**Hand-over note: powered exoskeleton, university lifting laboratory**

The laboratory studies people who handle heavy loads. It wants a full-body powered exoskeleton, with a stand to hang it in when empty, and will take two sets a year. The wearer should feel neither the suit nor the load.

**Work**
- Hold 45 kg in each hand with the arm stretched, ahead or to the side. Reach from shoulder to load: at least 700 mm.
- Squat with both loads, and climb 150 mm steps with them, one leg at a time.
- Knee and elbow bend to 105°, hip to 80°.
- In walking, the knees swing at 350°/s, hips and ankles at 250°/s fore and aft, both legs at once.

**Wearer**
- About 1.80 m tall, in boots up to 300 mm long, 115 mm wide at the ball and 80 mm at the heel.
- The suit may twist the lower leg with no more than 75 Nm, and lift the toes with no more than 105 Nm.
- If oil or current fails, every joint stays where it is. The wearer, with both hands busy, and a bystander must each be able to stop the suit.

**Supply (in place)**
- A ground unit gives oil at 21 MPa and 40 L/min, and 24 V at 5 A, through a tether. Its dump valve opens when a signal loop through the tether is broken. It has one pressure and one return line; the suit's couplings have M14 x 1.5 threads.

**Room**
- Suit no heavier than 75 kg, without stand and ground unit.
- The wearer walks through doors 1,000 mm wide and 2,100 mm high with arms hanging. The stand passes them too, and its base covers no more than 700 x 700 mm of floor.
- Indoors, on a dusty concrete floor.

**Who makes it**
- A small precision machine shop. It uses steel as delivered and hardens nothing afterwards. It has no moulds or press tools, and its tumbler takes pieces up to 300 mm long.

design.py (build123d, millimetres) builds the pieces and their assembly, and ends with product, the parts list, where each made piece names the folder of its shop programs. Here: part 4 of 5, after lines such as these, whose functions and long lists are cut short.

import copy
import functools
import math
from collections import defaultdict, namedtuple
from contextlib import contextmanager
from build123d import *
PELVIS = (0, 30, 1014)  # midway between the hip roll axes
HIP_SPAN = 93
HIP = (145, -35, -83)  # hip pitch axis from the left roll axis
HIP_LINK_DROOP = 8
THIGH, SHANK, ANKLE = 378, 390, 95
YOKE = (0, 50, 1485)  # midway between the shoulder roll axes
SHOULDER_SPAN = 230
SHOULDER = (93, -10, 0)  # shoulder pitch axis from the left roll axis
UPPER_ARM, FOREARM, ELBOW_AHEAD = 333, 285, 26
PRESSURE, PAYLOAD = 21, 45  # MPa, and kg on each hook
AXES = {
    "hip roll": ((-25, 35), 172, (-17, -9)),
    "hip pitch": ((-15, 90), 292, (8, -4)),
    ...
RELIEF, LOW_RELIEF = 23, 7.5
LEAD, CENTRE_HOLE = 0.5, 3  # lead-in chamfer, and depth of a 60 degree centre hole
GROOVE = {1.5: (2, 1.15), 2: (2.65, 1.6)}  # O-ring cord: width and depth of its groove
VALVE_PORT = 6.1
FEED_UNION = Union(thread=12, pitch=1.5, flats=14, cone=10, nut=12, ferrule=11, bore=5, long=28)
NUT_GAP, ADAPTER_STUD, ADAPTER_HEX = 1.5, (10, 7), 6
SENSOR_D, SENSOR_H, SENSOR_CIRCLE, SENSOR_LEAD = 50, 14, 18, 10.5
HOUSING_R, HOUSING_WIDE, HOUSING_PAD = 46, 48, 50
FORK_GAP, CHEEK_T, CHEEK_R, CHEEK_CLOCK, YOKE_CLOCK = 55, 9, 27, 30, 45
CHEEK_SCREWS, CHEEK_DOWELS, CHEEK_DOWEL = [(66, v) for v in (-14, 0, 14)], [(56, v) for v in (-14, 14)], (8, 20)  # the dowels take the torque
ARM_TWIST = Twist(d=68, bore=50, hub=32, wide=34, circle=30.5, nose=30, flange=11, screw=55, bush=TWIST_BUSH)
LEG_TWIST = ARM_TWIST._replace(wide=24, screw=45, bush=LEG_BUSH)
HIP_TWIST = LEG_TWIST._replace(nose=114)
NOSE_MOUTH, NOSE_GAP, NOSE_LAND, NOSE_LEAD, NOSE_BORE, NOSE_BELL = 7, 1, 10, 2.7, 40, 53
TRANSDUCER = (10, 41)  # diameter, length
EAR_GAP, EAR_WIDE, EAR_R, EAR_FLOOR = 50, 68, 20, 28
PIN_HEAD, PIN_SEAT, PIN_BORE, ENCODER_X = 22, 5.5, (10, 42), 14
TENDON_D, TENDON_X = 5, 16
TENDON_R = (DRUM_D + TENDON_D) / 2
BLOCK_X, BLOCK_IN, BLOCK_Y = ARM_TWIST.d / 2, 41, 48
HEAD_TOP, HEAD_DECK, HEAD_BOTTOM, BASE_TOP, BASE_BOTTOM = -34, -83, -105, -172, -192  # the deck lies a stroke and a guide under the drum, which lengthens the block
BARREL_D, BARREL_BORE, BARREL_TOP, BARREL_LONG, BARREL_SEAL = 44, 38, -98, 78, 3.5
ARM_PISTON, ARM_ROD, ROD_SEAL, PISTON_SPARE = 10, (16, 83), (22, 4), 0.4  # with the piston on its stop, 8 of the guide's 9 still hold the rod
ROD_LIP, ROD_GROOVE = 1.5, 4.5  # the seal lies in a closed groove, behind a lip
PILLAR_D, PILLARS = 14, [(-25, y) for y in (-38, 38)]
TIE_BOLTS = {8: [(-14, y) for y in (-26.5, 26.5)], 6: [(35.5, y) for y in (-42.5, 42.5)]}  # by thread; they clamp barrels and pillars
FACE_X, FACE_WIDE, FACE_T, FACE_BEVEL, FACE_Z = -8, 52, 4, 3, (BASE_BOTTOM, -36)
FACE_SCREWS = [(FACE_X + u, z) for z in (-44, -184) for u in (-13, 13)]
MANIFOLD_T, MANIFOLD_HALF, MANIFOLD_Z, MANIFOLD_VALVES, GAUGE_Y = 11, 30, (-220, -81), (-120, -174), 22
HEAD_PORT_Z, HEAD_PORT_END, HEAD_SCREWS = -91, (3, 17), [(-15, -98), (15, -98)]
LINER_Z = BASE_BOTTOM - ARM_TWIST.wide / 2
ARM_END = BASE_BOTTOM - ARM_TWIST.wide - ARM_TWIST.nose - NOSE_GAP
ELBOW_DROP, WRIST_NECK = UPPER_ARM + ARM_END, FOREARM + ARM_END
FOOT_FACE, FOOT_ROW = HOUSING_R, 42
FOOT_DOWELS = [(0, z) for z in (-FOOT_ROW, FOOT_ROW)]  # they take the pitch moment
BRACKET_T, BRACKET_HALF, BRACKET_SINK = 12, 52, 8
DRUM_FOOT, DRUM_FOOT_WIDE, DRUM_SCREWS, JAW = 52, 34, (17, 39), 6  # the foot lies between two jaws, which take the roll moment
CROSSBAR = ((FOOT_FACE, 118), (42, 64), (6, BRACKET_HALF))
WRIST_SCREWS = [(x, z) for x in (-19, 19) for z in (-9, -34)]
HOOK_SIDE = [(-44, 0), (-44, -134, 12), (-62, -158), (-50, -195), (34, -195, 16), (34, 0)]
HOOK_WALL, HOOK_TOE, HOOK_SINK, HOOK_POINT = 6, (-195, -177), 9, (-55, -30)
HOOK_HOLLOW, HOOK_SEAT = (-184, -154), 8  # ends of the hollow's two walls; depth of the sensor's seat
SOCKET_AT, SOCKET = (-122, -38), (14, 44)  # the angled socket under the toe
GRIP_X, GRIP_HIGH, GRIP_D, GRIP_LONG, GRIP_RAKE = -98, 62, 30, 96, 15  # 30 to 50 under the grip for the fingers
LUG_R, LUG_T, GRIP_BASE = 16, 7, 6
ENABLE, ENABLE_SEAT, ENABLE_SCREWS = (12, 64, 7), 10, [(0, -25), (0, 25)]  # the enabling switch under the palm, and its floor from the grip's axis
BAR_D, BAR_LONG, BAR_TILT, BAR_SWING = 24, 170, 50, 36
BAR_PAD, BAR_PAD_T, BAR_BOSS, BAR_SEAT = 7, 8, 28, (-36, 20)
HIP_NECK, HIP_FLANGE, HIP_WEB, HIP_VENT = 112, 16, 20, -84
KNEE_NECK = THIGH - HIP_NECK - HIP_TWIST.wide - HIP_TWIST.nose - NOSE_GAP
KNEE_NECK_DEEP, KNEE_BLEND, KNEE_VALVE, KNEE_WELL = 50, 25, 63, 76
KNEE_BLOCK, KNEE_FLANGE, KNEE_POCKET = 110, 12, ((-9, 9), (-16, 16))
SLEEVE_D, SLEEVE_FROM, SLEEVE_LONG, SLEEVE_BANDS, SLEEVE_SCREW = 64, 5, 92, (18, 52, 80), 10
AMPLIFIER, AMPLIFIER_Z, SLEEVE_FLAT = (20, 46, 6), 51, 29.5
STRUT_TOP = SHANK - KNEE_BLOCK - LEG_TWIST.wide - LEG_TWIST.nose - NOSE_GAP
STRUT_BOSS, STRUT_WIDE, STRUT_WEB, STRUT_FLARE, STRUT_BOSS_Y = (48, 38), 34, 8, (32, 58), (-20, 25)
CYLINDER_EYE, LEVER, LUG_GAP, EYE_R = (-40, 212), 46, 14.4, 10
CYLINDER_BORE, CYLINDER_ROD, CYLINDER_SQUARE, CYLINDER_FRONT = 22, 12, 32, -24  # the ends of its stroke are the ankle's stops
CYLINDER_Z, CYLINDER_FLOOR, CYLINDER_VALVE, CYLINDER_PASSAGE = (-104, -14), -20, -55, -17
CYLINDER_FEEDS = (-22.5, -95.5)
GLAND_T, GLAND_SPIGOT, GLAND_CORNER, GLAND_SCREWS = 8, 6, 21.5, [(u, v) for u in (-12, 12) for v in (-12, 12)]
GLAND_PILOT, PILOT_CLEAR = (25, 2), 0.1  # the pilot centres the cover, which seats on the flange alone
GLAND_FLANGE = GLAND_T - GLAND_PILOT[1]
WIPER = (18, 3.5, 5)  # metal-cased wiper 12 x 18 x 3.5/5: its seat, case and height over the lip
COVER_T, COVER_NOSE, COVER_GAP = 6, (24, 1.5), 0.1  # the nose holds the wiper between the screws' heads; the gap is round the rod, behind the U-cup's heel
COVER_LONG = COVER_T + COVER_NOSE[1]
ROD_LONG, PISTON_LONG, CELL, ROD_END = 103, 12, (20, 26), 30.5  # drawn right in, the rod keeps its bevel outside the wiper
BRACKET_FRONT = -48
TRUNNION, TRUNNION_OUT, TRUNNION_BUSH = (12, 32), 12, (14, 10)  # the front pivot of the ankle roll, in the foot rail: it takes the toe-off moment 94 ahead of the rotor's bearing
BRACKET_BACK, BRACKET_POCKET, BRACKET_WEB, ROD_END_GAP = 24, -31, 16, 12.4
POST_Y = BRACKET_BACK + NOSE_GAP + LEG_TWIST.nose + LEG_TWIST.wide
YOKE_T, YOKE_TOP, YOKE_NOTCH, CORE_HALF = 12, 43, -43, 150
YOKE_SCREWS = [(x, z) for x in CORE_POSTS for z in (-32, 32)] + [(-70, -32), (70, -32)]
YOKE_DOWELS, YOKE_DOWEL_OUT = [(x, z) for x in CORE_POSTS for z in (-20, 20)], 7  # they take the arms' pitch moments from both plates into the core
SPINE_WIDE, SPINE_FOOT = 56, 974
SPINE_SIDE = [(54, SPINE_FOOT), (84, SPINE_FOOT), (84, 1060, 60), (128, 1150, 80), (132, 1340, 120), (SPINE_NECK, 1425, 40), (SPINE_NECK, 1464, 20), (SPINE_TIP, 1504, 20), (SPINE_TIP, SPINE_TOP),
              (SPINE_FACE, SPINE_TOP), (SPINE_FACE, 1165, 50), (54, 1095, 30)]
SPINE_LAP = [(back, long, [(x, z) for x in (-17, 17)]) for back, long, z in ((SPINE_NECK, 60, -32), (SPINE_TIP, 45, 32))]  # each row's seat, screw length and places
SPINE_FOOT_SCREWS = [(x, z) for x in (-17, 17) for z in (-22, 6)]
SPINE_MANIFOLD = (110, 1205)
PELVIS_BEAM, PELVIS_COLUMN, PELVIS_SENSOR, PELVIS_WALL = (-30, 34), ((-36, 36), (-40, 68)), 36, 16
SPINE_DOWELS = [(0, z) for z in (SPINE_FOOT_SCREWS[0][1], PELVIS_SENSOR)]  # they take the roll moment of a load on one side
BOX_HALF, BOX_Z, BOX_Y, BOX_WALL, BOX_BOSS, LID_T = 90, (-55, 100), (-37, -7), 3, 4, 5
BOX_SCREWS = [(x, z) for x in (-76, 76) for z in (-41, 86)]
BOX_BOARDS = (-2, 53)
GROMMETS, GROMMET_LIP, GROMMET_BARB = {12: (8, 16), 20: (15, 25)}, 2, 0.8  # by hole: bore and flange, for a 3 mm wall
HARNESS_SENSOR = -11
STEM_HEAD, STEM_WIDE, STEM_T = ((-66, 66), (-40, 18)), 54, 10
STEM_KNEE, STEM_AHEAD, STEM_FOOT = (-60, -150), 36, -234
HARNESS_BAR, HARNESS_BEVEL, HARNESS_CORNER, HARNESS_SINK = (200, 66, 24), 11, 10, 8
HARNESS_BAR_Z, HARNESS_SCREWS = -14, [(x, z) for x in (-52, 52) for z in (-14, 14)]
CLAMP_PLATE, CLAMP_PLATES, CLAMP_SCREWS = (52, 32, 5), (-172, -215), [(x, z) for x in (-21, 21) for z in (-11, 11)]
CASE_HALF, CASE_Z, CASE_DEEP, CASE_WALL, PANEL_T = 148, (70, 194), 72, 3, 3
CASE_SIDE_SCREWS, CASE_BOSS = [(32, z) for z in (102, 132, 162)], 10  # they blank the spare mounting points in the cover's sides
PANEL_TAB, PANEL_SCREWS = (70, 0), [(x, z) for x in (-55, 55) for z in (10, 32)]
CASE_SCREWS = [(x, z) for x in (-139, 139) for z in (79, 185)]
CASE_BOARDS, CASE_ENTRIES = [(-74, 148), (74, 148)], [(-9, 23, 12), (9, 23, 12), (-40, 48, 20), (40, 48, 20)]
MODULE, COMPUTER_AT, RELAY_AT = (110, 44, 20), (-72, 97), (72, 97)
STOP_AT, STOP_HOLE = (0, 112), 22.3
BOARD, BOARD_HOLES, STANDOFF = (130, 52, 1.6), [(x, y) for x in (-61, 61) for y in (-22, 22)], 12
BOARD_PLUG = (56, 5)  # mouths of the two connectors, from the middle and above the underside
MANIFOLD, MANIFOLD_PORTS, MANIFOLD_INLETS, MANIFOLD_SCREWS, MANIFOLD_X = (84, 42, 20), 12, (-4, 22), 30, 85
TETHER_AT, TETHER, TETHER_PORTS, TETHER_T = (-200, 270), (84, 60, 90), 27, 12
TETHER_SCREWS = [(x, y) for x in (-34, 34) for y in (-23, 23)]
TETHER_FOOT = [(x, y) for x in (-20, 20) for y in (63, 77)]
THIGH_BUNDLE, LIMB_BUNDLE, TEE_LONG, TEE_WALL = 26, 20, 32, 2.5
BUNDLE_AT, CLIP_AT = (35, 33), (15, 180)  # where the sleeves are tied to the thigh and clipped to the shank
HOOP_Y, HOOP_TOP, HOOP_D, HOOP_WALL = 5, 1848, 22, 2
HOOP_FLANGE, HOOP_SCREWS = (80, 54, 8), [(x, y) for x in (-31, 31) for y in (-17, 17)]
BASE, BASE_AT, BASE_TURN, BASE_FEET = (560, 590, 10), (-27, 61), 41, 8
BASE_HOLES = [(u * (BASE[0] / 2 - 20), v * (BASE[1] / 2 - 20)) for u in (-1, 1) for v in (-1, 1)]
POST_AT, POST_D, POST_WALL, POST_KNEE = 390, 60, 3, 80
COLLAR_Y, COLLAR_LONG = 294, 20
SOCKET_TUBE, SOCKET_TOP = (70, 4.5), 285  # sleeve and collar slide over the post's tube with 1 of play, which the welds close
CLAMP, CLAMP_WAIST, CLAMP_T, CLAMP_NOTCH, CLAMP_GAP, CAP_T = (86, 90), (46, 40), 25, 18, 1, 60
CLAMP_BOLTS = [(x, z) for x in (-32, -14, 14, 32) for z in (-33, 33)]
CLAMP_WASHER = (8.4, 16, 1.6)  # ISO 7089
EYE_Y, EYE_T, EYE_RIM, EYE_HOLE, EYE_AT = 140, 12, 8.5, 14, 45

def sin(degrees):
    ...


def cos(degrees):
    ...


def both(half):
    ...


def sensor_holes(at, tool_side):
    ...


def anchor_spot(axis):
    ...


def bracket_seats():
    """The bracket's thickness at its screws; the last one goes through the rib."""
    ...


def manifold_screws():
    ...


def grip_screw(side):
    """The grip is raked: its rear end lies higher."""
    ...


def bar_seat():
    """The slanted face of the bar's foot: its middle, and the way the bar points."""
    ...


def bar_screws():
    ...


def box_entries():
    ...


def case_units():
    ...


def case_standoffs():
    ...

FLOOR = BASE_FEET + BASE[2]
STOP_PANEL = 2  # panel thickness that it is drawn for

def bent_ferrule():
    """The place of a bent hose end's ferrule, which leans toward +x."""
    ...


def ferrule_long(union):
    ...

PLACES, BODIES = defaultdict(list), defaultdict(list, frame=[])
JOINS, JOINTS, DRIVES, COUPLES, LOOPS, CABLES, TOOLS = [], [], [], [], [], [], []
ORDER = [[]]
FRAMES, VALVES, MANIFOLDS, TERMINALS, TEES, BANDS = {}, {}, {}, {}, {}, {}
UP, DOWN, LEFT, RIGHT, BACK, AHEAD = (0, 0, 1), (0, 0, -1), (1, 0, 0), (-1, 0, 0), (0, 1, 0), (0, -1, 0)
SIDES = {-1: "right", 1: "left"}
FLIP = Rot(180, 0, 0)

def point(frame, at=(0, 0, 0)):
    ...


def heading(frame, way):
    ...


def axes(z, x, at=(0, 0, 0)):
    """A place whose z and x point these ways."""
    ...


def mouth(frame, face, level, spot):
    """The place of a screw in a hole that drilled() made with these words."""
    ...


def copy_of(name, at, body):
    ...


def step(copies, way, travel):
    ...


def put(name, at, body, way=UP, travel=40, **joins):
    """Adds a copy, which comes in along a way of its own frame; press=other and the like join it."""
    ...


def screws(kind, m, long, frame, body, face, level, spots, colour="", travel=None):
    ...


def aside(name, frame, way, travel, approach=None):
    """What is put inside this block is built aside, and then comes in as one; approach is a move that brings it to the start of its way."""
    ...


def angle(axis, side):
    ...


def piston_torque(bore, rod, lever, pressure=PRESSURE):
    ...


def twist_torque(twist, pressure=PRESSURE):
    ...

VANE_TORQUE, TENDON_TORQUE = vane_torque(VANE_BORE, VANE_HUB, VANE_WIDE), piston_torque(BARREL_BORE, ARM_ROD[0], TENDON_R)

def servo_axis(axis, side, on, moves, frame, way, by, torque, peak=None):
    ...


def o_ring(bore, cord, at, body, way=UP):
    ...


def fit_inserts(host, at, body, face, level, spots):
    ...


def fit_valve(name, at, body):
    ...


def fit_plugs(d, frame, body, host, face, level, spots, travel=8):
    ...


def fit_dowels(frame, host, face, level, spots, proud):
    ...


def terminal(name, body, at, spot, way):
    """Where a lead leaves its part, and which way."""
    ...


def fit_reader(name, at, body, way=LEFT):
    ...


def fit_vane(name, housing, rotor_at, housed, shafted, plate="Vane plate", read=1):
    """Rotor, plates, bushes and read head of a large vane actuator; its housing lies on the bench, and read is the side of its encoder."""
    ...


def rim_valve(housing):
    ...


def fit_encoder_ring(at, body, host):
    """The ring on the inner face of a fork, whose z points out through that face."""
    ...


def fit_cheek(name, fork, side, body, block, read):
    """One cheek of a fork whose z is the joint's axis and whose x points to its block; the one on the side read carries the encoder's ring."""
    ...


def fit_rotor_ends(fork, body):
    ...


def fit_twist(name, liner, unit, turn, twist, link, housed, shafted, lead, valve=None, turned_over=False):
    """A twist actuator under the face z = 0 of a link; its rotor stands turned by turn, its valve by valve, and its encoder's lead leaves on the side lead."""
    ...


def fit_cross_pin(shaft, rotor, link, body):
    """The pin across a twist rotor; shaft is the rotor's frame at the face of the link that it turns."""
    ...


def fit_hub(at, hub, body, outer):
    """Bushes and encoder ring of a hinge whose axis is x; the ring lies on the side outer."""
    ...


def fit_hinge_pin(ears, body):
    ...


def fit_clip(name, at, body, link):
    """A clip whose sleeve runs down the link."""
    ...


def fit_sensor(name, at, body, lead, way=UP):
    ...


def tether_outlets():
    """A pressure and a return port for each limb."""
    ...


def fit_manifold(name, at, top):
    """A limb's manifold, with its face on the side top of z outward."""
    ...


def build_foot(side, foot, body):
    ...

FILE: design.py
def build_ankle_cylinder(side, shank, bracket, strut, bracket_copy):
    name = SIDES[side]
    barrel_body, rod_body = f"{name} ankle barrel", f"{name} ankle rod"
    lift = angle("ankle pitch", side)
    run = (-LEVER * cos(lift) - CYLINDER_EYE[0], LEVER * sin(lift) - CYLINDER_EYE[1])
    long = math.hypot(*run)
    at = FRAMES[barrel_body] = shank * Pos(0, *CYLINDER_EYE) * Rot(math.degrees(math.atan2(run[0], -run[1])), 0, 0)
    piston = at * Pos(0, 0, ROD_LONG + CELL[1] + ROD_END - long)
    gland, eye = at * Pos(0, 0, CYLINDER_Z[0]), at * Pos(0, 0, -long)
    cover = gland * Pos(0, 0, -GLAND_FLANGE)
    with aside(f"{name} ankle cylinder", shank, AHEAD, 60):
        barrel = put("Ankle barrel", at, barrel_body)
        put("Eye bush", at * axes(LEFT, BACK, (-6, 0, 0)), barrel_body, travel=16, press=barrel)
        for face, level in zip(("-z", "+z"), CYLINDER_Z):
            fit_plugs(5, at, barrel_body, barrel, face, level, [(0, CYLINDER_PASSAGE)])
        fit_plugs(4, at, barrel_body, barrel, "-y", CYLINDER_FRONT, [(0, z) for z in CYLINDER_FEEDS])
        with aside(f"{name} ankle piston", at, DOWN, 100):
            rod = put("Ankle rod", piston, rod_body)
            put("Ankle piston seal", piston * Pos(0, 0, -PISTON_LONG / 2), rod_body, travel=16)
        with aside(f"{name} ankle gland", at, DOWN, 90):
            put("Ankle gland", gland, barrel_body)
            o_ring(CYLINDER_BORE - 3, 1.5, gland * Pos(0, 0, 2.8), barrel_body)
            put("Ankle rod seal", gland * Pos(0, 0, -GLAND_T - PILOT_CLEAR), barrel_body, DOWN, 16)
        with aside(f"{name} ankle gland cover", at, DOWN, 90):
            seat = put("Ankle gland cover", cover, barrel_body)
            put("Ankle rod wiper", cover * Pos(0, 0, WIPER[1] - COVER_LONG) * FLIP, barrel_body, travel=12, press=seat)
        screws("Cap", 4, 20, cover, barrel_body, "-z", -COVER_T, GLAND_SCREWS)
        put("Load cell", piston * Pos(0, 0, -ROD_LONG), rod_body, DOWN, 14)
        terminal(f"{name} load cell", rod_body, piston, (side * CELL[0] / 2, 0, -ROD_LONG - CELL[1] / 2), (side, 0, 0))
        with aside(f"{name} rod end", at, DOWN, 16):
            step([copy_of("Rod end body", eye * axes(DOWN, BACK), rod_body), copy_of("Rod end ball", eye * axes(DOWN, BACK), f"{name} ankle")], UP, 0)
            put("Lock nut", eye * Pos(0, 0, ROD_END - 4), rod_body, travel=20)
        fit_valve(f"{name} ankle pitch", at * axes(AHEAD, UP, (0, CYLINDER_FRONT, CYLINDER_VALVE)), barrel_body)
    put("Eye pin", shank * axes(LEFT, BACK, (-16, *CYLINDER_EYE)), f"{name} shank", travel=40, press=strut)
    put("Eye pin", bracket * axes(LEFT, BACK, (-16, -LEVER, 0)), f"{name} ankle", travel=52, press=[bracket_copy, f"Rod end ball-{len(PLACES['Rod end ball'])}"])  # a push fit in the ball
    JOINTS.append({"name": f"{name} ankle cylinder eye", "type": "hinge", "on": f"{name} shank", "moves": barrel_body, "at": point(at), "axis": heading(at, LEFT)})
    JOINTS.append({"name": f"{name} ankle cylinder stroke", "type": "slide", "on": barrel_body, "moves": rod_body, "at": point(at), "axis": heading(at, DOWN)})
    LOOPS.append({"between": [rod_body, f"{name} ankle"], "at": point(eye), "axis": heading(eye, LEFT)})
    return [barrel, rod]


def hip_roll_housing(side):
    return Pos(*PELVIS) * axes((0, side, 0), UP, (side * HIP_SPAN, 0, 0))


def hip_roll_fork(side):
    return hip_roll_housing(side) * Rot(0, 0, 90 + HIP_LINK_DROOP - angle("hip roll", side))


def build_leg(side, pelvis, roll_rotor):
    name, q = SIDES[side], lambda axis: angle(axis, side)
    link, hip, thigh, knee, shank, ankle, foot = [f"{name} {n}" for n in ("hip link", "hip", "thigh", "knee", "shank", "ankle", "foot")]
    at = FRAMES
    at[link] = Pos(*PELVIS) * Pos(side * HIP_SPAN, 0, 0) * Rot(0, -side * q("hip roll"), 0)
    socket = at[link] * Pos(side * HIP[0], *HIP[1:])
    at[hip] = socket * Rot(-q("hip pitch"), 0, 0)
    at[thigh] = at[hip] * Rot(0, 0, side * q("hip yaw"))
    at[knee] = at[thigh] * Pos(0, 0, -THIGH) * Rot(q("knee"), 0, 0)
    at[shank] = at[knee] * Rot(0, 0, side * q("shank twist")) * Pos(0, 0, -SHANK)
    at[ankle] = at[shank] * Rot(-q("ankle pitch"), 0, 0)
    at[foot] = at[ankle] * Pos(0, 0, -ANKLE) * Rot(0, -side * q("ankle roll"), 0)
    hip_housing, hip_fork = at[hip] * axes(LEFT, BACK), socket * axes(LEFT, UP)
    knee_housing, knee_fork = at[thigh] * Pos(0, 0, -THIGH) * axes((-side, 0, 0), UP), at[knee] * axes(LEFT, DOWN)
    yaw_unit, twist_unit = at[hip] * Pos(0, 0, -HIP_NECK) * Rot(0, 0, -90), at[knee] * Pos(0, 0, -KNEE_BLOCK) * Rot(0, 0, -90)
    roll_unit = at[foot] * axes(BACK, DOWN, (0, POST_Y, 0))

    with aside(f"{name} leg", at[link], (side, 0, 0), 60):
        carrier = put(f"{name.title()} hip link", at[link], link)
        with aside(f"{name} thigh", socket, (side, 0, 0), 90):
            housing = put("Hip housing", hip_housing, hip)
            pitch_rotor = fit_vane(f"{name} hip pitch", hip_housing, hip_fork * Rot(0, 0, -CHEEK_CLOCK), hip, link, read=side)
            fit_valve(f"{name} hip pitch", rim_valve(hip_housing) * Rot(0, 0, 180), hip)
            yaw_liner, yaw_rotor, nose = fit_twist(f"{name} hip yaw", "Hip liner", yaw_unit, side * q("hip yaw"), HIP_TWIST, housing, hip, thigh, -side, valve=90 + 90 * side, turned_over=side < 0)
            guard = at[hip] * Pos(0, 0, SLEEVE_FROM - HIP_NECK - HIP_TWIST.wide - HIP_TWIST.nose)
            cover = put("Thigh sleeve", guard, hip, DOWN, 140)
            screws("Plug", 5, 5, guard, hip, "+y", NOSE_BELL / 2 + 5, [(0, SLEEVE_SCREW)])
            put("Sensor amplifier", guard * axes(AHEAD, LEFT, (0, -SLEEVE_FLAT, AMPLIFIER_Z)), hip, travel=10, glue=cover)
            terminal(f"{name} amplifier", hip, guard, (side * AMPLIFIER[0] / 2, -SLEEVE_FLAT - 3, AMPLIFIER_Z), (side, 0, 0))
            BANDS[side] = copy_of("Thigh tie", guard * Pos(0, 0, SLEEVE_BANDS[1]) * Rot(0, 90 - 90 * side, 0), hip)
            JOINS.append([BANDS[side], cover, "tie"])
            terminal(f"{name} thigh tie", hip, guard, (side * BUNDLE_AT[0], BUNDLE_AT[1], SLEEVE_BANDS[1]), DOWN)
            with aside(f"{name} knee", at[thigh], DOWN, 40):
                drum = put("Knee housing", knee_housing, thigh)
                fit_plugs(5, knee_housing, thigh, drum, "+x", KNEE_WELL, [(v, 0) for v in both(VALVE_PORT)], travel=KNEE_NECK - KNEE_WELL + 8)
                knee_rotor = fit_vane(f"{name} knee", knee_housing, knee_fork * Rot(0, 0, CHEEK_CLOCK), thigh, knee, "Knee plate")
                fit_valve(f"{name} knee", knee_housing * Pos(KNEE_VALVE, 0, HOUSING_WIDE / 2) * Rot(0, 0, 90 * side), thigh)
            fit_cross_pin(at[thigh] * Pos(0, 0, KNEE_NECK - THIGH) * Rot(0, 0, 90), yaw_rotor, drum, thigh)
        fit_cheek(f"{name} hip pitch", hip_fork, side, link, carrier, side)
        fit_rotor_ends(hip_fork, link)
        with aside(f"{name} lower leg", at[knee], DOWN, 40):
            block = put("Knee block", at[knee], knee)
            twist_liner, twist_rotor_copy, _ = fit_twist(f"{name} shank twist", "Leg liner", twist_unit, side * q("shank twist"), LEG_TWIST, block, knee, shank, -side, valve=90 - 90 * side, turned_over=side < 0)
            with aside(f"{name} shank", at[shank], DOWN, 40):
                strut = put("Shank strut", at[shank], shank)
                fit_hub(at[shank], strut, shank, -1)
                fit_clip(shank, at[shank] * axes((side, 0, 0), BACK, (side * STRUT_WIDE / 2, *CLIP_AT)), shank, at[shank])
                with aside(f"{name} ankle", at[ankle], DOWN, 60):
                    bracket = put("Ankle bracket", at[ankle], ankle)
                    put("Trunnion pin", at[ankle] * axes(BACK, LEFT, (0, BRACKET_FRONT - TRUNNION_OUT, -ANKLE)), ankle, DOWN, 24, press=bracket)
                    fit_reader(f"{name} ankle pitch", at[ankle] * Pos(-ENCODER_X, 0, -EAR_FLOOR), ankle, BACK)
                fit_hinge_pin(at[ankle], ankle)
                cylinder = build_ankle_cylinder(side, at[shank], at[ankle], strut, bracket)
            fit_cross_pin(at[shank] * Pos(0, 0, STRUT_TOP) * Rot(0, 0, 90 * side), twist_rotor_copy, strut, shank)
            with aside(f"{name} foot", at[foot], BACK, 36):
                post = put("Heel post", at[foot], foot)
                roll_liner, ankle_rotor, _ = fit_twist(f"{name} ankle roll", "Ankle liner", roll_unit, side * q("ankle roll"), LEG_TWIST, post, foot, ankle, side, valve=90 + 90 * side)
            fit_cross_pin(at[ankle] * axes(BACK, DOWN, (0, BRACKET_BACK, -ANKLE)), ankle_rotor, bracket, ankle)
            build_foot(side, at[foot], foot)
        for face in both(1):
            fit_cheek(f"{name} knee", knee_fork, face, knee, block, -side)
        fit_rotor_ends(knee_fork, knee)
    for face in both(1):
        fit_cheek(f"{name} hip roll", hip_roll_fork(side), face, link, carrier, side)
    fit_rotor_ends(hip_roll_fork(side), link)

    servo_axis("hip roll", side, "frame", link, at[link], (0, -side, 0), [pelvis, roll_rotor], VANE_TORQUE)
    servo_axis("hip pitch", side, link, hip, at[hip], RIGHT, [pitch_rotor, housing], VANE_TORQUE)
    servo_axis("hip yaw", side, hip, thigh, at[thigh], (0, 0, side), [yaw_liner, yaw_rotor], twist_torque(HIP_TWIST))
    servo_axis("knee", side, thigh, knee, at[knee], LEFT, [drum, knee_rotor], VANE_TORQUE)
    servo_axis("shank twist", side, knee, shank, twist_unit, (0, 0, side), [twist_liner, twist_rotor_copy], twist_torque(LEG_TWIST, LOW_RELIEF))
    servo_axis("ankle pitch", side, shank, ankle, at[ankle], RIGHT, cylinder, piston_torque(CYLINDER_BORE, CYLINDER_ROD, LEVER, LOW_RELIEF), piston_torque(CYLINDER_BORE, 0, LEVER))
    servo_axis("ankle roll", side, ankle, foot, at[foot], (0, -side, 0), [roll_liner, ankle_rotor], twist_torque(LEG_TWIST))


def build_arm_block(side, pitch, twist, frame, body, child, bar=False):
    """The two tendon cylinders that turn a segment about the drum above it, and the twist actuator under them."""
    name, at = f"{SIDES[side]} {pitch}", frame * Rot(0, 0, 90 + 90 * side)  # x of the block points to the wearer
    head = put("Arm head", at, body)
    fit_reader(name, at * Pos(-ENCODER_X, 0, -EAR_FLOOR), body, (0, -side, 0))
    (low, high), per_degree = AXES[pitch][0], math.radians(TENDON_R)
    drive = []
    for which, pull in (("front", 1), ("rear", -1)):
        top, piston_body = frame * Pos(-side * TENDON_X, -pull * TENDON_R, BARREL_TOP), f"{name} {which} piston"
        piston_at = FRAMES[piston_body] = top * Pos(0, 0, -PISTON_SPARE - per_degree * abs(angle(pitch, side) - (low if pull > 0 else high)))
        put("Rod seal", top * Pos(0, 0, ROD_LIP + ROD_GROOVE - ROD_SEAL[1]), body, DOWN, 16)  # folded to pass the lip
        with aside(f"{name} {which} barrel", top, DOWN, 12):
            barrel = put("Arm barrel", top, body)
            o_ring(BARREL_D - 3, 1.5, top * Pos(0, 0, -BARREL_SEAL), body)
        with aside(piston_body, top, DOWN, 160):  # with its tendon, whose bight leads the way through the seal
            piston = put("Arm piston", piston_at, piston_body)
            put("Arm piston seal", piston_at * Pos(0, 0, -ARM_PISTON / 2), piston_body, DOWN, 16)
        if pitch == "elbow":
            put("Elbow stop", top * Pos(0, 0, -BARREL_LONG), body, DOWN, 22, glue=barrel)
        JOINTS.append({"name": piston_body, "type": "slide", "on": body, "moves": piston_body, "at": point(piston_at), "axis": heading(top, DOWN)})
        COUPLES.append({"follows": piston_body, "drive": name, "ratio": round(pull * per_degree, 4), "cable": True})
        drive = drive or [barrel, piston]
    for spot in PILLARS:
        put("Arm pillar", at * Pos(*spot, BARREL_TOP), body, DOWN, 12)
    base = put("Arm base", at, body, DOWN, 12)
    for m, spots in TIE_BOLTS.items():
        screws("Cap", m, 100, at, body, "+z", HEAD_DECK, spots, travel=150)
    for turn, face, way in ((0, "-y", -1), (180, "+y", 1)):
        put("Face plate", at * Pos(FACE_X, way * BLOCK_Y, 0) * Rot(0, 0, turn), body, AHEAD, 10)
        screws("Sunk", 5, 12, at, body, face, way * (BLOCK_Y + FACE_T), FACE_SCREWS[2 if bar and way > 0 else 0:3 if way == -side else 4], "Black ")
    fit_clip(body, at * axes((0, -side, 0), RIGHT, (FACE_SCREWS[3][0], -side * (BLOCK_Y + FACE_T), FACE_SCREWS[3][1])), body, frame)
    unit = at * Pos(0, 0, BASE_BOTTOM)
    liner, rotor, _ = fit_twist(f"{SIDES[side]} {twist}", "Forearm liner" if pitch == "elbow" else "Arm liner", unit, side * angle(twist, side), ARM_TWIST, base, body, child, side)
    outer = -BLOCK_X - MANIFOLD_T
    with aside(f"{name} manifold", at, RIGHT, 12):
        manifold = put("Arm manifold", at, body)
        for face, level in zip(("-z", "+z"), MANIFOLD_Z):
            fit_plugs(5, at, body, manifold, face, level, [(outer + MANIFOLD_T / 2, y) for y in both(VALVE_PORT)])
        for face, way in (("+y", 1), ("-y", -1)):
            fit_plugs(4, at, body, manifold, face, way * MANIFOLD_HALF, [(outer + MANIFOLD_T / 2, MANIFOLD_VALVES[0])])
            port = mouth(at, "+z", MANIFOLD_Z[1], (outer + MANIFOLD_T / 2, way * GAUGE_Y))
            gauge = put("Pressure transducer", port, body, travel=10)
            put("Transducer plug", port * Pos(0, 0, TRANSDUCER[1]), body, travel=10, press=gauge)  # the plug latches
            terminal(f"{name} {'front' if side * way > 0 else 'rear'} transducer", body, port, (0, 0, TRANSDUCER[1] + 20), UP)
        for y in both(VALVE_PORT):
            for z in (HEAD_PORT_Z, LINER_Z):
                o_ring(6, 1.5, mouth(at, "+x", -BLOCK_X - GROOVE[1.5][1] / 2, (y, z)), body)
    screws("Cap", 4, 20, at, body, "-x", outer, HEAD_SCREWS)
    screws("Cap", 3, 16, at, body, "-x", outer, manifold_screws())
    for axis, z in zip((pitch, twist), MANIFOLD_VALVES):
        fit_valve(f"{SIDES[side]} {axis}", at * axes(RIGHT, (0, -side, 0), (outer, 0, z)), body)
    if bar:
        foot = at * axes(BACK, RIGHT, (FACE_X, BLOCK_Y + FACE_T, FACE_SCREWS[0][1])) * Rot(0, 0, BAR_SWING)
        put("Bar foot", foot, body, travel=12)
        screws("Cap", 5, 20, foot, body, "+z", BAR_PAD_T, bar_screws())
        seat = foot * Plane(bar_seat()[0], z_dir=bar_seat()[1]).location
        put("Bar stud", seat * Pos(0, 0, 20), body, travel=14)
        put("Handling bar", seat, body, travel=24)
    return at, drive, [liner, rotor]


def fit_drum(name, axis, at, body, side):
    """A drum with its bushes, its encoder ring, and the pin over whose head the tendons are hooked before the drum goes between the ears."""
    drum = put(name, at, body)
    put("Anchor pin", at * axes((-side, 0, 0), (0, *anchor_spot(axis)), (0, *anchor_spot(axis))), body, travel=40, press=drum)
    fit_hub(at, drum, body, side)


def shoulder_housing(side):
    return Pos(*YOKE) * axes((0, side, 0), DOWN, (side * SHOULDER_SPAN, 0, 0))


def build_arm(side, housing, roll_rotor):
    name, q = SIDES[side], lambda axis: angle(axis, side)
    shoulder, upper, elbow, forearm, hand = (f"{name} {n}" for n in ("shoulder", "upper arm", "elbow", "forearm", "hand"))
    at = FRAMES
    at[shoulder] = Pos(*YOKE) * Pos(side * SHOULDER_SPAN, 0, 0) * Rot(0, -side * q("shoulder roll"), 0)
    drum_at = at[f"{name} shoulder drum"] = at[shoulder] * Pos(side * SHOULDER[0], *SHOULDER[1:])
    at[upper] = drum_at * Rot(-q("shoulder pitch"), 0, 0)
    at[elbow] = at[upper] * Rot(0, 0, side * q("arm twist")) * Pos(0, -ELBOW_AHEAD, ARM_END - ELBOW_DROP)
    at[forearm] = at[elbow] * Rot(-q("elbow"), 0, 0)
    at[hand] = at[forearm] * Rot(0, 0, side * q("forearm twist")) * Pos(0, 0, -FOREARM)
    joint = f"Elbow-{len(PLACES['Elbow']) + 1}"

    for spot in FOOT_DOWELS:
        put("Cheek dowel", at[shoulder] * axes((side, 0, 0), BACK, (side * (FOOT_FACE - CHEEK_DOWEL[1] / 2), *spot)), shoulder, travel=16, press=housing)
    put(f"{name.title()} shoulder bracket", at[shoulder], shoulder, (side, 0, 0), 30)
    for thick, spots in bracket_seats():
        screws("Cap", 8, thick - BRACKET_SINK + 16, at[shoulder], shoulder, "+x" if side > 0 else "-x", side * (FOOT_FACE + thick - BRACKET_SINK), spots)
    with aside(f"{name} arm", at[shoulder], AHEAD, 40):
        ears, pitch_drive, twist_drive = build_arm_block(side, "shoulder pitch", "arm twist", at[upper], upper, elbow, bar=side < 0)
        with aside(f"{name} shoulder drum", at[upper], UP, 60):
            fit_drum("Shoulder drum", "shoulder pitch", drum_at, shoulder, side)
        fit_hinge_pin(ears, upper)
        with aside(f"{name} elbow", at[elbow], DOWN, 40):
            fit_drum("Elbow", "elbow", at[elbow], elbow, side)
        fit_cross_pin(at[elbow] * Pos(0, ELBOW_AHEAD, ELBOW_DROP), twist_drive[1], joint, elbow)
        with aside(f"{name} forearm", at[forearm], DOWN, 60):
            ears, elbow_drive, wrist_drive = build_arm_block(side, "elbow", "forearm twist", at[forearm], forearm, hand)
            wrist = put("Wrist block", at[hand], hand, DOWN, 40)
            fit_cross_pin(at[hand] * Pos(0, 0, WRIST_NECK), wrist_drive[1], wrist, hand)
            with aside(f"{name} hook", at[hand], AHEAD, 70):
                hook = put(f"{name.title()} hook", at[hand], hand)
                sensor = at[hand] * Pos(side * GRIP_X, 0, HOOK_TOE[1] - HOOK_SEAT)
                fork = sensor * Pos(0, 0, SENSOR_H)
                fit_sensor(f"{name} grip", sensor, hand, BACK)
                screws("Cap", 5, 20, at[hand], hand, "-z", HOOK_TOE[0], sensor_holes((side * GRIP_X, 0), False), "Black ")
                put("Grip fork", fork, hand, travel=12)
                screws("Sunk", 5, 16, fork, hand, "+z", GRIP_BASE, sensor_holes((0, 0), True))
                raked = fork * Pos(0, 0, GRIP_HIGH) * Rot(GRIP_RAKE, 0, 0)
                grip = put("Grip", raked * axes(BACK, LEFT), hand, (-side, 0, 0), 40)
                put("Enabling switch", raked * Pos(0, 0, ENABLE_SEAT), hand, travel=10)
                screws("Sunk", 3, 16, raked, hand, "+z", ENABLE_SEAT + ENABLE[2], ENABLE_SCREWS, "Black ")
                terminal(f"{name} enabling switch", hand, raked, (-side * ENABLE[0] / 2, 6 - ENABLE[1] / 2, GRIP_D / 2 + LEAD), (-side, -1, 0))
                socket = at[hand] * Pos(side * SOCKET_AT[0], SOCKET_AT[1], HOOK_TOE[0])
                put("Grip socket", socket, hand, DOWN, 16)
                terminal(f"{name} grip socket", hand, socket, (0, SOCKET[1] - SOCKET[0] / 2, -SOCKET[0] / 2 - 4), BACK)
                for face, way in (("+y", 1), ("-y", -1)):
                    screws("Button", 6, 20, fork, hand, face, way * (GRIP_LONG / 2 + LUG_T), [grip_screw(way)], "Black ")
            screws("Cap", 6, 30, at[hand], hand, "-y", HOOK_SIDE[0][0] + HOOK_SINK, WRIST_SCREWS, "Black ")
        fit_hinge_pin(ears, forearm)
    screws("Cap", 8, 35, at[shoulder], shoulder, "+y", CROSSBAR[1][1], [(side * SHOULDER[0], z) for z in DRUM_SCREWS])

    servo_axis("shoulder roll", side, "frame", shoulder, at[shoulder], (0, -side, 0), [roll_rotor, housing], VANE_TORQUE)
    servo_axis("shoulder pitch", side, shoulder, upper, at[upper], RIGHT, pitch_drive, TENDON_TORQUE)
    servo_axis("arm twist", side, upper, elbow, at[upper], (0, 0, side), twist_drive, twist_torque(ARM_TWIST))
    servo_axis("elbow", side, elbow, forearm, at[forearm], RIGHT, elbow_drive, TENDON_TORQUE)
    servo_axis("forearm twist", side, forearm, hand, at[hand], (0, 0, side), wrist_drive, twist_torque(ARM_TWIST))
    TOOLS.append({"on": hook, "at": point(at[hand], (side * HOOK_POINT[0], HOOK_POINT[1], HOOK_TOE[1])), "payload_kg": PAYLOAD})


def build_stand():
    base = Pos(*BASE_AT, BASE_FEET) * Rot(0, 0, BASE_TURN)
    plate = put("Stand plate", base, "frame")
    post = put("Post", Pos(0, POST_AT, FLOOR), "frame", weld=plate)
    play = (SOCKET_TUBE[0] - POST_D) / 2 - SOCKET_TUBE[1]  # sleeve, collar and eye are tacked where they lie against their tube
    put("Post sleeve", Pos(0, POST_AT + play, FLOOR), "frame", travel=1800, weld=[plate, post])
    knee = put("Post knee", Pos(0, POST_AT, HOOP_TOP - POST_KNEE) * Rot(45, 0, 0), "frame", weld=post)
    arm = put("Stand arm", Pos(0, POST_AT - POST_KNEE, HOOP_TOP) * Rot(90, 0, 0), "frame", weld=knee)
    put("Stand collar", Pos(0, COLLAR_Y, HOOP_TOP - play) * Rot(90, 0, 0), "frame", travel=280, weld=arm)
    put("Lifting eye", Pos(0, EYE_Y, HOOP_TOP - play) * Rot(90, 0, 0), "frame", travel=130, weld=arm)
    put("Hoop clamp", Pos(0, HOOP_Y, HOOP_TOP), "frame", AHEAD, weld=arm)
    for spot in BASE_HOLES:
        put("Stand foot", base * Pos(*spot, 0), "frame", DOWN, 14)


def build_torso():
    """Pelvis, spine and yoke with the four roll actuators; gives each one's housing and rotor."""
    yoke, pelvis_at, frame = Pos(*YOKE), Pos(*PELVIS), "frame"
    front, back = -FORK_GAP / 2 - YOKE_T, FORK_GAP / 2 + YOKE_T
    hips, shoulders = {}, {}
    plate = put("Yoke back", yoke, frame)
    for side in SIDES:
        fit_encoder_ring(yoke * axes(BACK, LEFT, (side * SHOULDER_SPAN, 0, 0)), frame, plate)
    with aside("yoke core", yoke, AHEAD, 40):
        core = put("Yoke core", yoke, frame)
        for face, level in zip(("-y", "+y"), both(FORK_GAP / 2)):
            fit_dowels(yoke, core, face, level, YOKE_DOWELS, YOKE_DOWEL_OUT)
    screws("Sunk", 6, 25, yoke, frame, "+y", back, YOKE_SCREWS, "Black ")
    for side, name in SIDES.items():
        at = shoulder_housing(side) * Rot(0, 0, -angle("shoulder roll", side))
        with aside(f"{name} shoulder actuator", yoke, AHEAD, 30):
            housing = put("Shoulder housing", at, f"{name} shoulder")
            shoulders[side] = housing, fit_vane(f"{name} shoulder roll", at, shoulder_housing(side) * Rot(0, 0, YOKE_CLOCK), f"{name} shoulder", frame, read=side)
            fit_valve(f"{name} shoulder roll", rim_valve(at), f"{name} shoulder")
    sensor = yoke * axes(AHEAD, LEFT, (0, front, HARNESS_SENSOR))
    with aside("yoke front", yoke, AHEAD, 20):
        put("Yoke front", yoke, frame)
        fit_sensor("harness", sensor, frame, AHEAD)
        screws("Sunk", 5, 20, yoke, frame, "+y", -FORK_GAP / 2, sensor_holes((0, HARNESS_SENSOR), False))
    screws("Sunk", 6, 25, yoke, frame, "-y", front, YOKE_SCREWS, "Black ")
    with aside("hoop", yoke, UP, 20):
        foot = put("Hoop foot", yoke * Pos(0, 0, YOKE_TOP), frame)
        put("Hoop", Pos(0, HOOP_Y, HOOP_TOP), frame, weld=foot)
    screws("Cap", 6, 20, yoke, frame, "+z", YOKE_TOP + HOOP_FLANGE[2], HOOP_SCREWS)
    for side, name in SIDES.items():
        fit_manifold(f"{name} arm", yoke * axes((0, 0, side), (side, 0, 0), (side * MANIFOLD_X, 0, YOKE_TOP + MANIFOLD[2] / 2)), side)
    spine = Pos(0, 0, 0)
    put("Spine", spine, frame, BACK)
    for seat, long, row in SPINE_LAP:
        screws("Cap", 8, long, yoke, frame, "+y", seat - YOKE[1], row)
    for side, name in SIDES.items():
        fit_manifold(f"{name} leg", axes(LEFT, DOWN, (side * (SPINE_WIDE + MANIFOLD[2]) / 2, *SPINE_MANIFOLD)), side)
    with aside("pelvis", pelvis_at, AHEAD, 30):
        pelvis = put("Pelvis", pelvis_at, frame)
        fit_dowels(pelvis_at, pelvis, "+y", HOUSING_WIDE / 2, SPINE_DOWELS, CHEEK_DOWEL[1] / 2)
        for side, name in SIDES.items():
            hips[side] = pelvis, fit_vane(f"{name} hip roll", hip_roll_housing(side), hip_roll_fork(side) * Rot(0, 0, -CHEEK_CLOCK), frame, f"{name} hip link", read=side)
            fit_valve(f"{name} hip roll", rim_valve(hip_roll_housing(side)), frame)
        fit_sensor("pelvis", pelvis_at * axes(AHEAD, LEFT, (0, -HOUSING_WIDE / 2, PELVIS_SENSOR)), frame, BACK)
        screws("Cap", 5, 25, pelvis_at, frame, "+y", PELVIS_WALL - HOUSING_WIDE / 2, sensor_holes((0, PELVIS_SENSOR), False), travel=60)
    screws("Cap", 8, 45, pelvis_at, frame, "+y", SPINE_SIDE[1][0] - PELVIS[1], SPINE_FOOT_SCREWS)
    return hips, shoulders


def fit_board(name, at):
    put("Limb board", at, "frame", travel=40)
    screws("Cap", 3, 6, at, "frame", "+z", BOARD[2], BOARD_HOLES)
    for plug, end in (("supply", -1), ("loom", 1)):
        terminal(f"{name} {plug}", "frame", at, (end * BOARD_PLUG[0], 0, BOARD_PLUG[1]), (end, 0, 0))

def dress_torso():
    yoke, frame = Pos(*YOKE), "frame"
    box = Pos(*PELVIS) * Pos(0, -HOUSING_WIDE / 2 - SENSOR_H, PELVIS_SENSOR)
    shell = put("Pelvis box", box, frame, AHEAD, 20)
    screws("Sunk", 5, 20, box, frame, "-y", BOX_Y[1] - BOX_WALL, sensor_holes((0, 0), True))
    for face, side in (("+x", 1), ("-x", -1)):
        for spot in box_entries():
            put(f"Grommet {min(GROMMETS)}", mouth(box, face, side * BOX_HALF, spot), frame, travel=8, snap=shell)
    for (side, name), z in zip(SIDES.items(), BOX_BOARDS):
        fit_board(f"{name} leg", box * axes(AHEAD, (side, 0, 0), (0, BOX_Y[1] - BOX_WALL - BOX_BOSS, z)))
    put("Pelvis lid", box * Pos(0, BOX_Y[0], 0), frame, AHEAD, 10)
    screws("Sunk", 5, 12, box, frame, "-y", BOX_Y[0] - LID_T, BOX_SCREWS)

    stem = yoke * Pos(0, -FORK_GAP / 2 - YOKE_T - SENSOR_H, HARNESS_SENSOR)
    put("Harness stem", stem, frame, AHEAD, 10)
    screws("Sunk", 5, 20, stem, frame, "-y", -STEM_T, sensor_holes((0, 0), True))
    bar = stem * Pos(0, -STEM_T, HARNESS_BAR_Z)
    put("Harness bar", bar, frame, AHEAD, 10)
    screws("Cap", 6, 25, bar, frame, "-y", HARNESS_SINK - HARNESS_BAR[2], HARNESS_SCREWS, "Black ")
    for level in CLAMP_PLATES:
        at = stem * axes(AHEAD, LEFT, (0, -STEM_T - STEM_AHEAD, level))
        put("Harness clamp", at, frame, travel=10)
        screws("Button", 5, 16, at, frame, "+z", CLAMP_PLATE[2], CLAMP_SCREWS, "Black ")

    inside = FORK_GAP / 2 + YOKE_T + PANEL_T
    case = yoke * Pos(0, inside, 0)
    with aside("back case", yoke, BACK, 30):
        put("Case panel", case * Rot(90, 0, 0), frame)
        for spot in case_standoffs():
            put("Board spacer", mouth(case, "+y", 0, spot), frame, travel=6)
        screws("Button", 3, 8, case, frame, "-y", -PANEL_T, case_standoffs())
        for (side, name), (x, z) in zip(SIDES.items(), CASE_BOARDS):
            fit_board(f"{name} arm", case * axes(BACK, (-side, 0, 0), (x, STANDOFF, z)))
        for name, (x, z) in (("Control computer", COMPUTER_AT), ("Safety relay", RELAY_AT)):
            put(name, case * axes(BACK, RIGHT, (x, 0, z)), frame, travel=10)
        screws("Button", 3, 8, case, frame, "-y", -PANEL_T, case_units())
        with aside("case cover", case, BACK, 80):
            cover = put("Case cover", case, frame)
            fit_inserts(cover, case, frame, "-y", 0, CASE_SCREWS)
            for face, side in (("+x", 1), ("-x", -1)):
                fit_inserts(cover, case, frame, face, side * CASE_HALF, CASE_SIDE_SCREWS)
                screws("Button", 4, 8, case, frame, face, side * CASE_HALF, CASE_SIDE_SCREWS)
            for *spot, hole in CASE_ENTRIES:
                put(f"Grommet {hole}", mouth(case, "-z", CASE_Z[0], spot), frame, travel=8, snap=cover)
            stop = mouth(case, "+y", CASE_DEEP, STOP_AT)
            step([copy_of("Stop button body", stop, frame), copy_of("Stop button head", stop, frame)], BACK, 20)
            put("Stop button nut", stop * Pos(0, 0, STOP_PANEL - CASE_WALL), frame, DOWN, 80)
            put("Stop button contacts", stop, frame, DOWN, 70)
        screws("Button", 4, 12, case, frame, "-y", -PANEL_T, CASE_SCREWS)
    screws("Button", 5, 12, case, frame, "+y", 0, PANEL_SCREWS)

    under, block = Pos(0, 0, SPINE_FOOT - TETHER_T), Pos(*TETHER_AT, SPINE_FOOT)
    with aside("tether", block, DOWN, 20):
        put("Tether bracket", under, frame)
        put("Tether block", block, frame, travel=10)
        screws("Cap", 6, 25, block, frame, "-z", -TETHER_T, TETHER_SCREWS, "Black ")
        for u, name in ((-TETHER_PORTS, "Oil coupling"), (TETHER_PORTS, "Return coupling"), (0, "Tether socket")):
            put(name, mouth(block, "-z", 0, (u, 0)), frame, travel=28)
        put("Loom gland", mouth(block, "+z", TETHER[2], (0, 0)), frame, travel=16)
        for port in sum(tether_outlets(), []):
            put("Hose adapter", port, frame, travel=12)
    screws("Cap", 6, 20, under, frame, "-z", 0, TETHER_FOOT)


def build():
    FRAMES["frame"] = Pos(0, 0, 0)
    build_stand()
    with aside("suit", Pos(), AHEAD, 300):
        hips, shoulders = build_torso()
        for side in SIDES:
            build_leg(side, *hips[side])
            build_arm(side, *shoulders[side])
        dress_torso()
    cap = Pos(0, HOOP_Y, HOOP_TOP) * Rot(0, 0, 180)
    put("Clamp cap", cap, "frame", BACK, 30)
    for spot in CLAMP_BOLTS:
        put("Clamp washer", mouth(cap, "+y", CAP_T, spot), "frame", travel=6)
    screws("Cap", 8, 75, cap, "frame", "+y", CAP_T + CLAMP_WASHER[2], CLAMP_BOLTS, "Black ")
    lay_cables()


# ---- Hoses, looms and leads. A station is (link, x, y, z) in the frame of a left link, which the right side mirrors, one such for each side, or the name of a clip.

SLEEVE, HOSE, RED, CLEAR_TUBE = "#141414 rubber", "black rubber", "red plastic", "#d9d7cf plastic"
VALVE_HOSE, FEED_HOSE, VALVE_LEAD, LOOM, SOCKET_CORES = 6, 9, 2.5, 7, 6  # the hoses have bores of 4 and 6; a loom's 32 contacts go into their housing once it is through its grommet

# Sleeves along each limb, with its two hoses and its loom. They bow out beside every joint, so that they have slack in any pose:
# from the thigh's tie to the shank's clip, which come 400 apart at most, they are 450 long.
BUNDLES = {
    "thigh": (THIGH_BUNDLE, SLEEVE, [
        ("frame", 56, 108, 1076), ("frame", 115, 94, 1055), ("hip link", 123, -6, 62), ("hip link", 188, -32, 13), ("hip", 55, 11, -27),
        ("hip", 52, 10, -70), "thigh tie", {"right": ("thigh", 14, 44, -263), "left": ("thigh", 45, 27, -262)},
        {"right": ("thigh", 89, 21, -381), "left": ("thigh", 77, -14, -370)}, {"right": ("knee", 86, -9, -92), "left": ("knee", 89, -18, -91)}]),
    "shank": (LIMB_BUNDLE, SLEEVE, [
        ("thigh", 9), ("shank", 32, 26, 212), "shank clip", ("shank", 105, -16, 44), ("ankle", 104, 12, -25),
        ("foot", 80, 40, 42)]),
    "arm": (LIMB_BUNDLE, SLEEVE, [
        ("frame", 180, 45, 1602), ("shoulder", 25, 2, 93), ("shoulder", 91, 6, 76), ("shoulder", 132, 2, 33), ("upper arm", 65, 25, -27),
        ("upper arm", 57, 53, -77), ("upper arm", 24, 69, -128), "upper arm clip", ("upper arm", 7, 57, -218), ("elbow", -66, 18, 25),
        ("forearm", -69, 44, -60), ("forearm", -1, 70, -131), "forearm clip", ("forearm", 14, 63, -227)]),
    "drain": (6, CLEAR_TUBE, [
        ("thigh", 3), ("hip link", 141, 53, -49), ("frame", 100, 45, 940), ("frame", 45, 70, 950), ("frame", 48, 110, 1010),
        ("thigh", 0)]),
}
BRANCHES = {"thigh": {2: "tee", 5: "tee", 6: "tee", 7: "tee"}, "shank": {1: "cross"}, "arm": {0: "tee", 6: "cross", 11: "tee"}}  # stations where valves leave both hoses
TRUNKS = {  # sleeves on the torso
    "right": (24, SLEEVE, [
        ("frame", -200, 115, 1128), ("frame", -165, 62, 1195), ("frame", -112, 50, 1320), ("frame", -105, 88, 1408), ("frame", -103, 120, 1460)]),
    "middle": (26, SLEEVE, [
        ("frame", -178, 130, 1135), ("frame", -120, 100, 1205), ("frame", -62, 100, 1320), ("frame", -52, 120, 1420), ("frame", -42, 140, 1495)]),
    "left": (28, SLEEVE, [
        ("frame", -172, 100, 1123), ("frame", -95, 17, 1153), ("frame", 3, -7, 1197), ("frame", 64, 29, 1299), ("frame", 80, 82, 1398),
        ("frame", 102, 120, 1460)]),
    "arch": (14, SLEEVE, [
        ("frame", -178, 42, 1572), ("frame", -150, 8, 1589), ("frame", -85, -14, 1614), ("frame", 0, -22, 1624), ("frame", 85, -14, 1614),
        ("frame", 150, 8, 1589), ("frame", 178, 42, 1572)]),
}
SUPPLIES = {"left arm": "left", "right arm": "right", "left leg": "middle", "right leg": "middle"}  # the trunk that takes each limb's two hoses from the tether block, lowest ports first
FEEDS = {  # from a manifold to the sleeve of its limb
    "leg": [("frame", 49, 109, 1091), ("thigh", 0)],
    "arm": [("arm", 0)],
}
VALVE_ROUTES = {  # pressure, return and coil lead of each valve
    "hip roll": [("frame", 162, 30, 1092), ("hip link", 97, 6, 130), ("hip link", 129, 3, 114), ("thigh", 2)],  # they loop above their tee, which swings with the hip link
    "hip pitch": [("hip", 7, 57, -64), ("hip", 16, 47, -74), ("thigh", 5)],
    "hip yaw": [("hip", -64, 49, -159), ("hip", -25, 43, -190), ("thigh", 6)],
    "knee": [("thigh", -43, 70, -282), ("thigh", -14, 60, -257), ("thigh", 7)],
    "shank twist": [("knee", 67, 77, -123), ("knee", 60, 100, -145), ("knee", 41, 90, -166), ("shank", 1)],
    "ankle pitch": [("ankle barrel", 10, -24, 9), ("shank", 32, -28, 220), ("shank", 35, 10, 215), ("shank", 1)],
    "ankle roll": [("foot", 65, 56, 46), ("shank", 5)],
    "shoulder roll": [
        ("frame", 158, 50, 1384), ("frame", 140, 92, 1362), ("frame", 146, 118, 1440), ("frame", 148, 96, 1540), ("frame", 160, 62, 1580),
        ("arm", 0)],
    "shoulder pitch": [("upper arm", 56, 58, -121), ("upper arm", 43, 68, -123), ("arm", 6)],
    "arm twist": [("upper arm", 50, 65, -164), ("upper arm", 38, 73, -152), ("arm", 6)],
    "elbow": [("forearm", 46, 62, -116), ("arm", 11)],
    "forearm twist": [("forearm", 38, 68, -157), ("arm", 11)],
}
LEADS = {
    "hip roll encoder": (2, [("frame", 95, 60, 1054), ("frame", 104, 72, 1064), ("thigh", 1)]),
    "hip pitch encoder": (2, [("hip", 27, 38, -3), ("hip", 39, 40, -30), ("thigh", 5)]),
    "hip yaw encoder": (2, [("hip", 18, 33, -240), ("hip", 24, 36, -226), ("thigh", 6)]),
    "amplifier": (2, [("hip", 27, -19, -194), ("hip", 35, 12, -187), ("thigh", 6)]),
    "knee encoder": (2, [("thigh", -26, 11, -335), ("thigh", -26, 25, -329), ("thigh", -5, 31, -315), ("thigh", 7)]),
    "shank twist encoder": (2, [("knee", 37, 27, -140), ("knee", 44, 26, -152), ("shank", 1)]),
    "ankle pitch encoder": (2, [("ankle", -4, 33, -14), ("ankle", 9, 41, -11), ("ankle", 33, 32, -11), ("shank", 4)]),
    "load cell": (3, [("shank", 34, -31, 65), ("shank", 51, -22, 65), ("shank", 3)]),
    "ankle roll encoder": (2, [("foot", 25, 30, 33), ("shank", 5)]),
    "heel sensor": (3, [("foot", -78, -26, -61), ("foot", -40, -38, -63), ("foot", -18, -38, -63), ("foot", 18, -38, -63), ("foot", 32, -37, -61), ("foot", 58, -5, -25), ("shank", 5)]),
    "ball sensor": (3, [("foot", -74, -90, -61), ("foot", -40, -43, -63), ("foot", -18, -42, -63), ("foot", 18, -42, -63), ("foot", 34, -41, -61), ("foot", 62, -7, -25), ("shank", 5)]),
    "shoulder roll encoder": (2, [
        ("shoulder", -9, 26, -71), ("shoulder", -48, 18, -58), ("frame", 145, 101, 1430), ("frame", 138, 102, 1490), ("frame", 138, 88, 1544),
        ("frame", 156, 60, 1556), ("arm", 0)]),
    "shoulder pitch encoder": (2, [("upper arm", 15, 38, -25), ("upper arm", 32, 50, -32), ("arm", 5)]),
    "arm twist encoder": (2, [("upper arm", 46, 14, -262), ("upper arm", 56, 30, -292), ("upper arm", 62, 50, -262), ("upper arm", 42, 60, -190), ("arm", 6)]),
    "shoulder pitch front transducer": (3, [("upper arm", 54, -14, 6), ("upper arm", 66, 4, -4), ("arm", 4)]),
    "shoulder pitch rear transducer": (3, [("upper arm", 47, 44, 6), ("upper arm", 53, 58, -19), ("arm", 5)]),
    "elbow encoder": (2, [("forearm", 13, 39, -18), ("forearm", -10, 50, -31), ("arm", 10)]),
    "forearm twist encoder": (2, [("forearm", 46, 14, -256), ("forearm", 52, 36, -276), ("forearm", 34, 56, -256), ("arm", 13)]),
    "elbow front transducer": (3, [("forearm", 50, -10, 5), ("forearm", 56, 30, -35), ("forearm", 40, 58, -85), ("arm", 11)]),
    "elbow rear transducer": (3, [("forearm", 41, 43, 7), ("forearm", 40, 55, -30), ("arm", 11)]),
    "enabling switch": (3, [("hand", -120, -42, -118), ("hand", *SOCKET_AT, HOOK_TOE[1] + 12), ("hand", *SOCKET_AT, HOOK_TOE[0])]),
    "grip socket": (3, [
        ("hand", -122, 20, -228), ("hand", -116, 26, -270), ("hand", -104, 44, -286), ("hand", -96, 54, -250), ("hand", -60, 46, -180), ("hand", -10, 46, -60),
        ("hand", 15, 49, 10), ("arm", 13)]),
    "grip sensor": (3, [
        ("hand", -80, 42, -172), ("hand", -42, 42, -134), ("hand", -4, 43, -58), ("hand", 11, 48, 7), ("arm", 13)]),
}
LINKS = {  # from one terminal to another, or into a sleeve
    ("tether loom", None): (10, HOSE, [("frame", -197, 240, 1148), ("frame", -188, 179, 1147), ("middle", 0)]),
    ("right arm pressure", None): (FEED_HOSE, HOSE, [("frame", -87, 136, 1517), ("right", 4)]),
    ("right arm return", None): (FEED_HOSE, HOSE, [("frame", -107, 127, 1529), ("frame", -106, 137, 1507), ("right", 4)]),
    ("left arm pressure", None): (FEED_HOSE, HOSE, [("frame", 87, 136, 1517), ("left", 5)]),
    ("left arm return", None): (FEED_HOSE, HOSE, [("frame", 106, 127, 1529), ("frame", 105, 137, 1507), ("left", 5)]),
    ("right leg pressure", None): (FEED_HOSE, HOSE, [("frame", -71, 204, 1216), ("frame", -131, 160, 1201), ("middle", 1)]),
    ("right leg return", None): (FEED_HOSE, HOSE, [("frame", -65, 200, 1196), ("frame", -109, 172, 1209), ("middle", 1)]),
    ("left leg pressure", None): (FEED_HOSE, HOSE, [("frame", 17, 196, 1211), ("frame", -61, 179, 1211), ("frame", -110, 147, 1210), ("middle", 1)]),
    ("left leg return", None): (FEED_HOSE, HOSE, [("frame", 17, 197, 1190), ("frame", -71, 177, 1199), ("frame", -111, 147, 1201), ("middle", 1)]),
    ("relay 1", None): (6, HOSE, [("frame", 14, 141, 1578), ("frame", -32, 142, 1569), ("frame", -44, 140, 1546), ("middle", 4)]),
    ("relay 2", "computer 7"): (4, HOSE, [("frame", 25, 150, 1574), ("frame", -15, 150, 1572)]),
    ("computer 6", "left arm supply"): (2.5, HOSE, [
        ("frame", -38, 138, 1612), ("frame", 0, 145, 1640), ("frame", 100, 142, 1640), ("frame", 134, 134, 1630), ("frame", 142, 120, 1633)]),
    ("computer 2", "right arm supply"): (2.5, HOSE, [("frame", -112, 140, 1610), ("frame", -135, 135, 1630), ("frame", -141, 117, 1632)]),
    ("computer 5", "right leg supply"): (4, HOSE, [
        ("frame", -45, 142, 1582), ("frame", 0, 148, 1572), ("frame", 30, 144, 1570), ("frame", 42, 141, 1552), ("frame", 45, 130, 1480),
        ("frame", 45, 70, 1350), ("frame", 60, 35, 1200), ("frame", 112, -8, 1110), ("frame", 108, -26, 1055)]),
    ("computer 4", "left leg supply"): (4, HOSE, [
        ("frame", -58, 138, 1582), ("frame", -41, 139, 1556), ("frame", -60, 111, 1470), ("frame", -80, 40, 1350), ("frame", -70, 45, 1220),
        ("frame", -113, -8, 1135), ("frame", -103, -24, 1108)]),
    ("stop 1 in", "relay 3"): (2, RED, [("frame", 0, 130, 1625), ("frame", 30, 140, 1622), ("frame", 52, 132, 1600)]),
    ("stop 2 in", "relay 5"): (2, RED, [("frame", 10, 130, 1622), ("frame", 45, 136, 1620), ("frame", 80, 130, 1600)]),
    ("stop 1 out", "relay 4"): (2, RED, [("frame", 0, 128, 1570), ("frame", 30, 130, 1566), ("frame", 66, 130, 1575)]),
    ("stop 2 out", "relay 6"): (2, RED, [("frame", 10, 128, 1572), ("frame", 40, 126, 1569), ("frame", 92, 126, 1578)]),
    ("relay 7", None): (3, HOSE, [
        ("frame", 90, 140, 1586), ("frame", 46, 143, 1574), ("frame", 37, 143, 1555), ("frame", 4, 150, 1525), ("frame", -80, 148, 1530),
        ("frame", -130, 104, 1544), ("frame", -150, 70, 1562), ("frame", -174, 50, 1598)]),
    ("relay 8", None): (3, HOSE, [
        ("frame", 96, 136, 1582), ("frame", 48, 137, 1572), ("frame", 40, 136, 1553), ("frame", 70, 136, 1532), ("frame", 130, 104, 1544),
        ("frame", 150, 70, 1562), ("frame", 174, 50, 1598)]),
    ("harness sensor", None): (4, RED, [
        ("frame", -8, 8, 1400), ("frame", -40, 20, 1330), ("frame", -100, 25, 1335), ("frame", -135, 40, 1400), ("frame", -95, 70, 1432),
        ("middle", 3)]),
    ("pelvis sensor", None): (3, HOSE, [("frame", 8, 2, 1100), ("frame", 40, 50, 1125), ("frame", 56, 108, 1076)]),
    ("right arm loom", None): (LOOM, HOSE, [
        ("frame", 6, 112, 1621), ("frame", 10, 115, 1562), ("frame", -10, 121, 1512), ("frame", -68, 140, 1530), ("frame", -119, 102, 1548),
        ("frame", -146, 62, 1556), ("frame", -180, 45, 1602)]),
    ("left arm loom", None): (LOOM, HOSE, [
        ("frame", -2, 111, 1622), ("frame", -9, 115, 1559), ("frame", 7, 121, 1511), ("frame", 71, 132, 1525), ("frame", 120, 102, 1548),
        ("frame", 145, 63, 1556), ("frame", 180, 45, 1602)]),
    ("right leg loom", None): (LOOM, HOSE, [
        ("frame", -101, -27, 1051), ("frame", -124, -26, 1071), ("frame", -125, 0, 1107), ("frame", -127, 49, 1108), ("frame", -113, 94, 1066)]),
    ("left leg loom", None): (LOOM, HOSE, [("frame", 89, -27, 1103), ("frame", 134, -11, 1103), ("frame", 130, 43, 1101), ("frame", 113, 94, 1066)]),
}


def station(side, link, x, y, z):
    body = link if link == "frame" else f"{SIDES[side]} {link}"
    return [body, point(FRAMES[body], (side * x, y, z))]


def stations(side, route, shift=Vector()):
    """A route's last entry may name a bundle and one of its stations, where the route goes into its sleeve."""
    def placed(entry, shift):
        if isinstance(entry, dict):
            entry = entry[SIDES[side]]
        if isinstance(entry, str):
            return TERMINALS[f"{SIDES[side]} {entry}"]
        if len(entry) == 2:
            return placed((BUNDLES | TRUNKS)[entry[0]][2][entry[1]], Vector())[:2]
        body, at = station(side, *entry)
        return [body, list(Vector(at) + shift)]
    return [placed(entry, shift) for entry in route]


def lead_stations(side, route, shift=Vector()):
    """A lead goes into the sleeve beside the tee at its station."""
    *stops, (body, at) = stations(side, route, shift)
    way = TEES[side, route[-1]][0].z_dir if (side, route[-1]) in TEES else Vector()
    return [*stops, [body, list(Vector(at) + way * math.copysign(TEE_LONG / 2 + 4, way.dot(Vector(stops[-1][1]) - Vector(at))))]]


def cable(d, finish, through):
    """A station without a direction takes the one that runs smoothly on."""
    chords = [(Vector(b[1]) - Vector(a[1])).normalized() for a, b in zip(through, through[1:])]
    smooth = [(a + b).normalized() for a, b in zip([chords[0], *chords], [*chords, chords[-1]])]
    CABLES.append({"d": d, "finish": finish, "through": [[s[0], [round(v, 2) for v in s[1]], [round(v, 3) for v in (s[2] if len(s) > 2 else way)]] for s, way in zip(through, smooth)]})


def run_on(first, second):
    """One sleeve leaves the end of another without a kink."""
    end, start = first["through"][-1], second["through"][0]
    end[2] = start[2] = [round(v, 3) for v in (Vector(end[2]) + Vector(start[2])).normalized()]


def outlet(body, at, spot, way=UP):
    return [body, point(at, spot), heading(at, way)]


def hose_end(name, union, body, cone, reach=0):
    """Draws a swivel nut up on a cone, and gives the place where its hose leaves."""
    put(name, cone, body, travel=union.cone + reach)
    return outlet(body, cone, (0, 0, union.long))


def feed_end(port):
    return hose_end("Hose fitting", FEED_UNION, "frame", port * Pos(0, 0, ADAPTER_HEX))


def raised_end(port):
    """A bent hose end on a level port, turned upward."""
    cone = axes(heading(port, UP), UP, point(port, (0, 0, ADAPTER_HEX)))
    put("Bent hose fitting", cone, "frame", travel=FEED_UNION.cone)
    return outlet("frame", cone * bent_ferrule(), (0, 0, ferrule_long(FEED_UNION)))


def span_after(run, first):
    (a, u), (b, v) = (map(Vector, stop[1:]) for stop in run["through"][first:][:2])
    third = (b - a).length / 3
    return Edge.make_bezier(a, a + u * third, b - v * third, b)


def branch(d, side, route, through):
    """A hose or lead that runs to a sleeve. One that meets the boot of a tee ends on it."""
    cable(d, HOSE, through)
    if (side, route[-1]) in TEES:
        (boot, r), span = TEES[side, route[-1]], span_after(CABLES[-1], -2)
        for t in (k / 100 for k in range(1, 100)):
            at = boot.to_local_coords(span @ t)
            if abs(at.Z) < (TEE_LONG + d) / 2 and math.hypot(at.X, at.Y) < r:
                CABLES[-1]["through"][-1] = outlet(through[-1][0], Pos(), span @ t, span % t)
                break


def tie(run, outside, first, head):
    """A cable tie as strain relief, where a board's cable comes to its grommet, after the station first."""
    span = span_after(run, first)
    t = min((k / 200 for k in range(201)), key=lambda t: abs(outside(span @ t)))
    way = span % t
    at = Plane(span @ t, x_dir=Vector(head) - way * way.dot(Vector(head)), z_dir=way).location
    run["through"].insert(first + 1, outlet("frame", at, (0, 0, 0)))
    ORDER[-1].append({"put": [copy_of(f"Cable tie {run['d']}", at, "frame")], "in_place": "tied"})  # tied before lid and cover go on
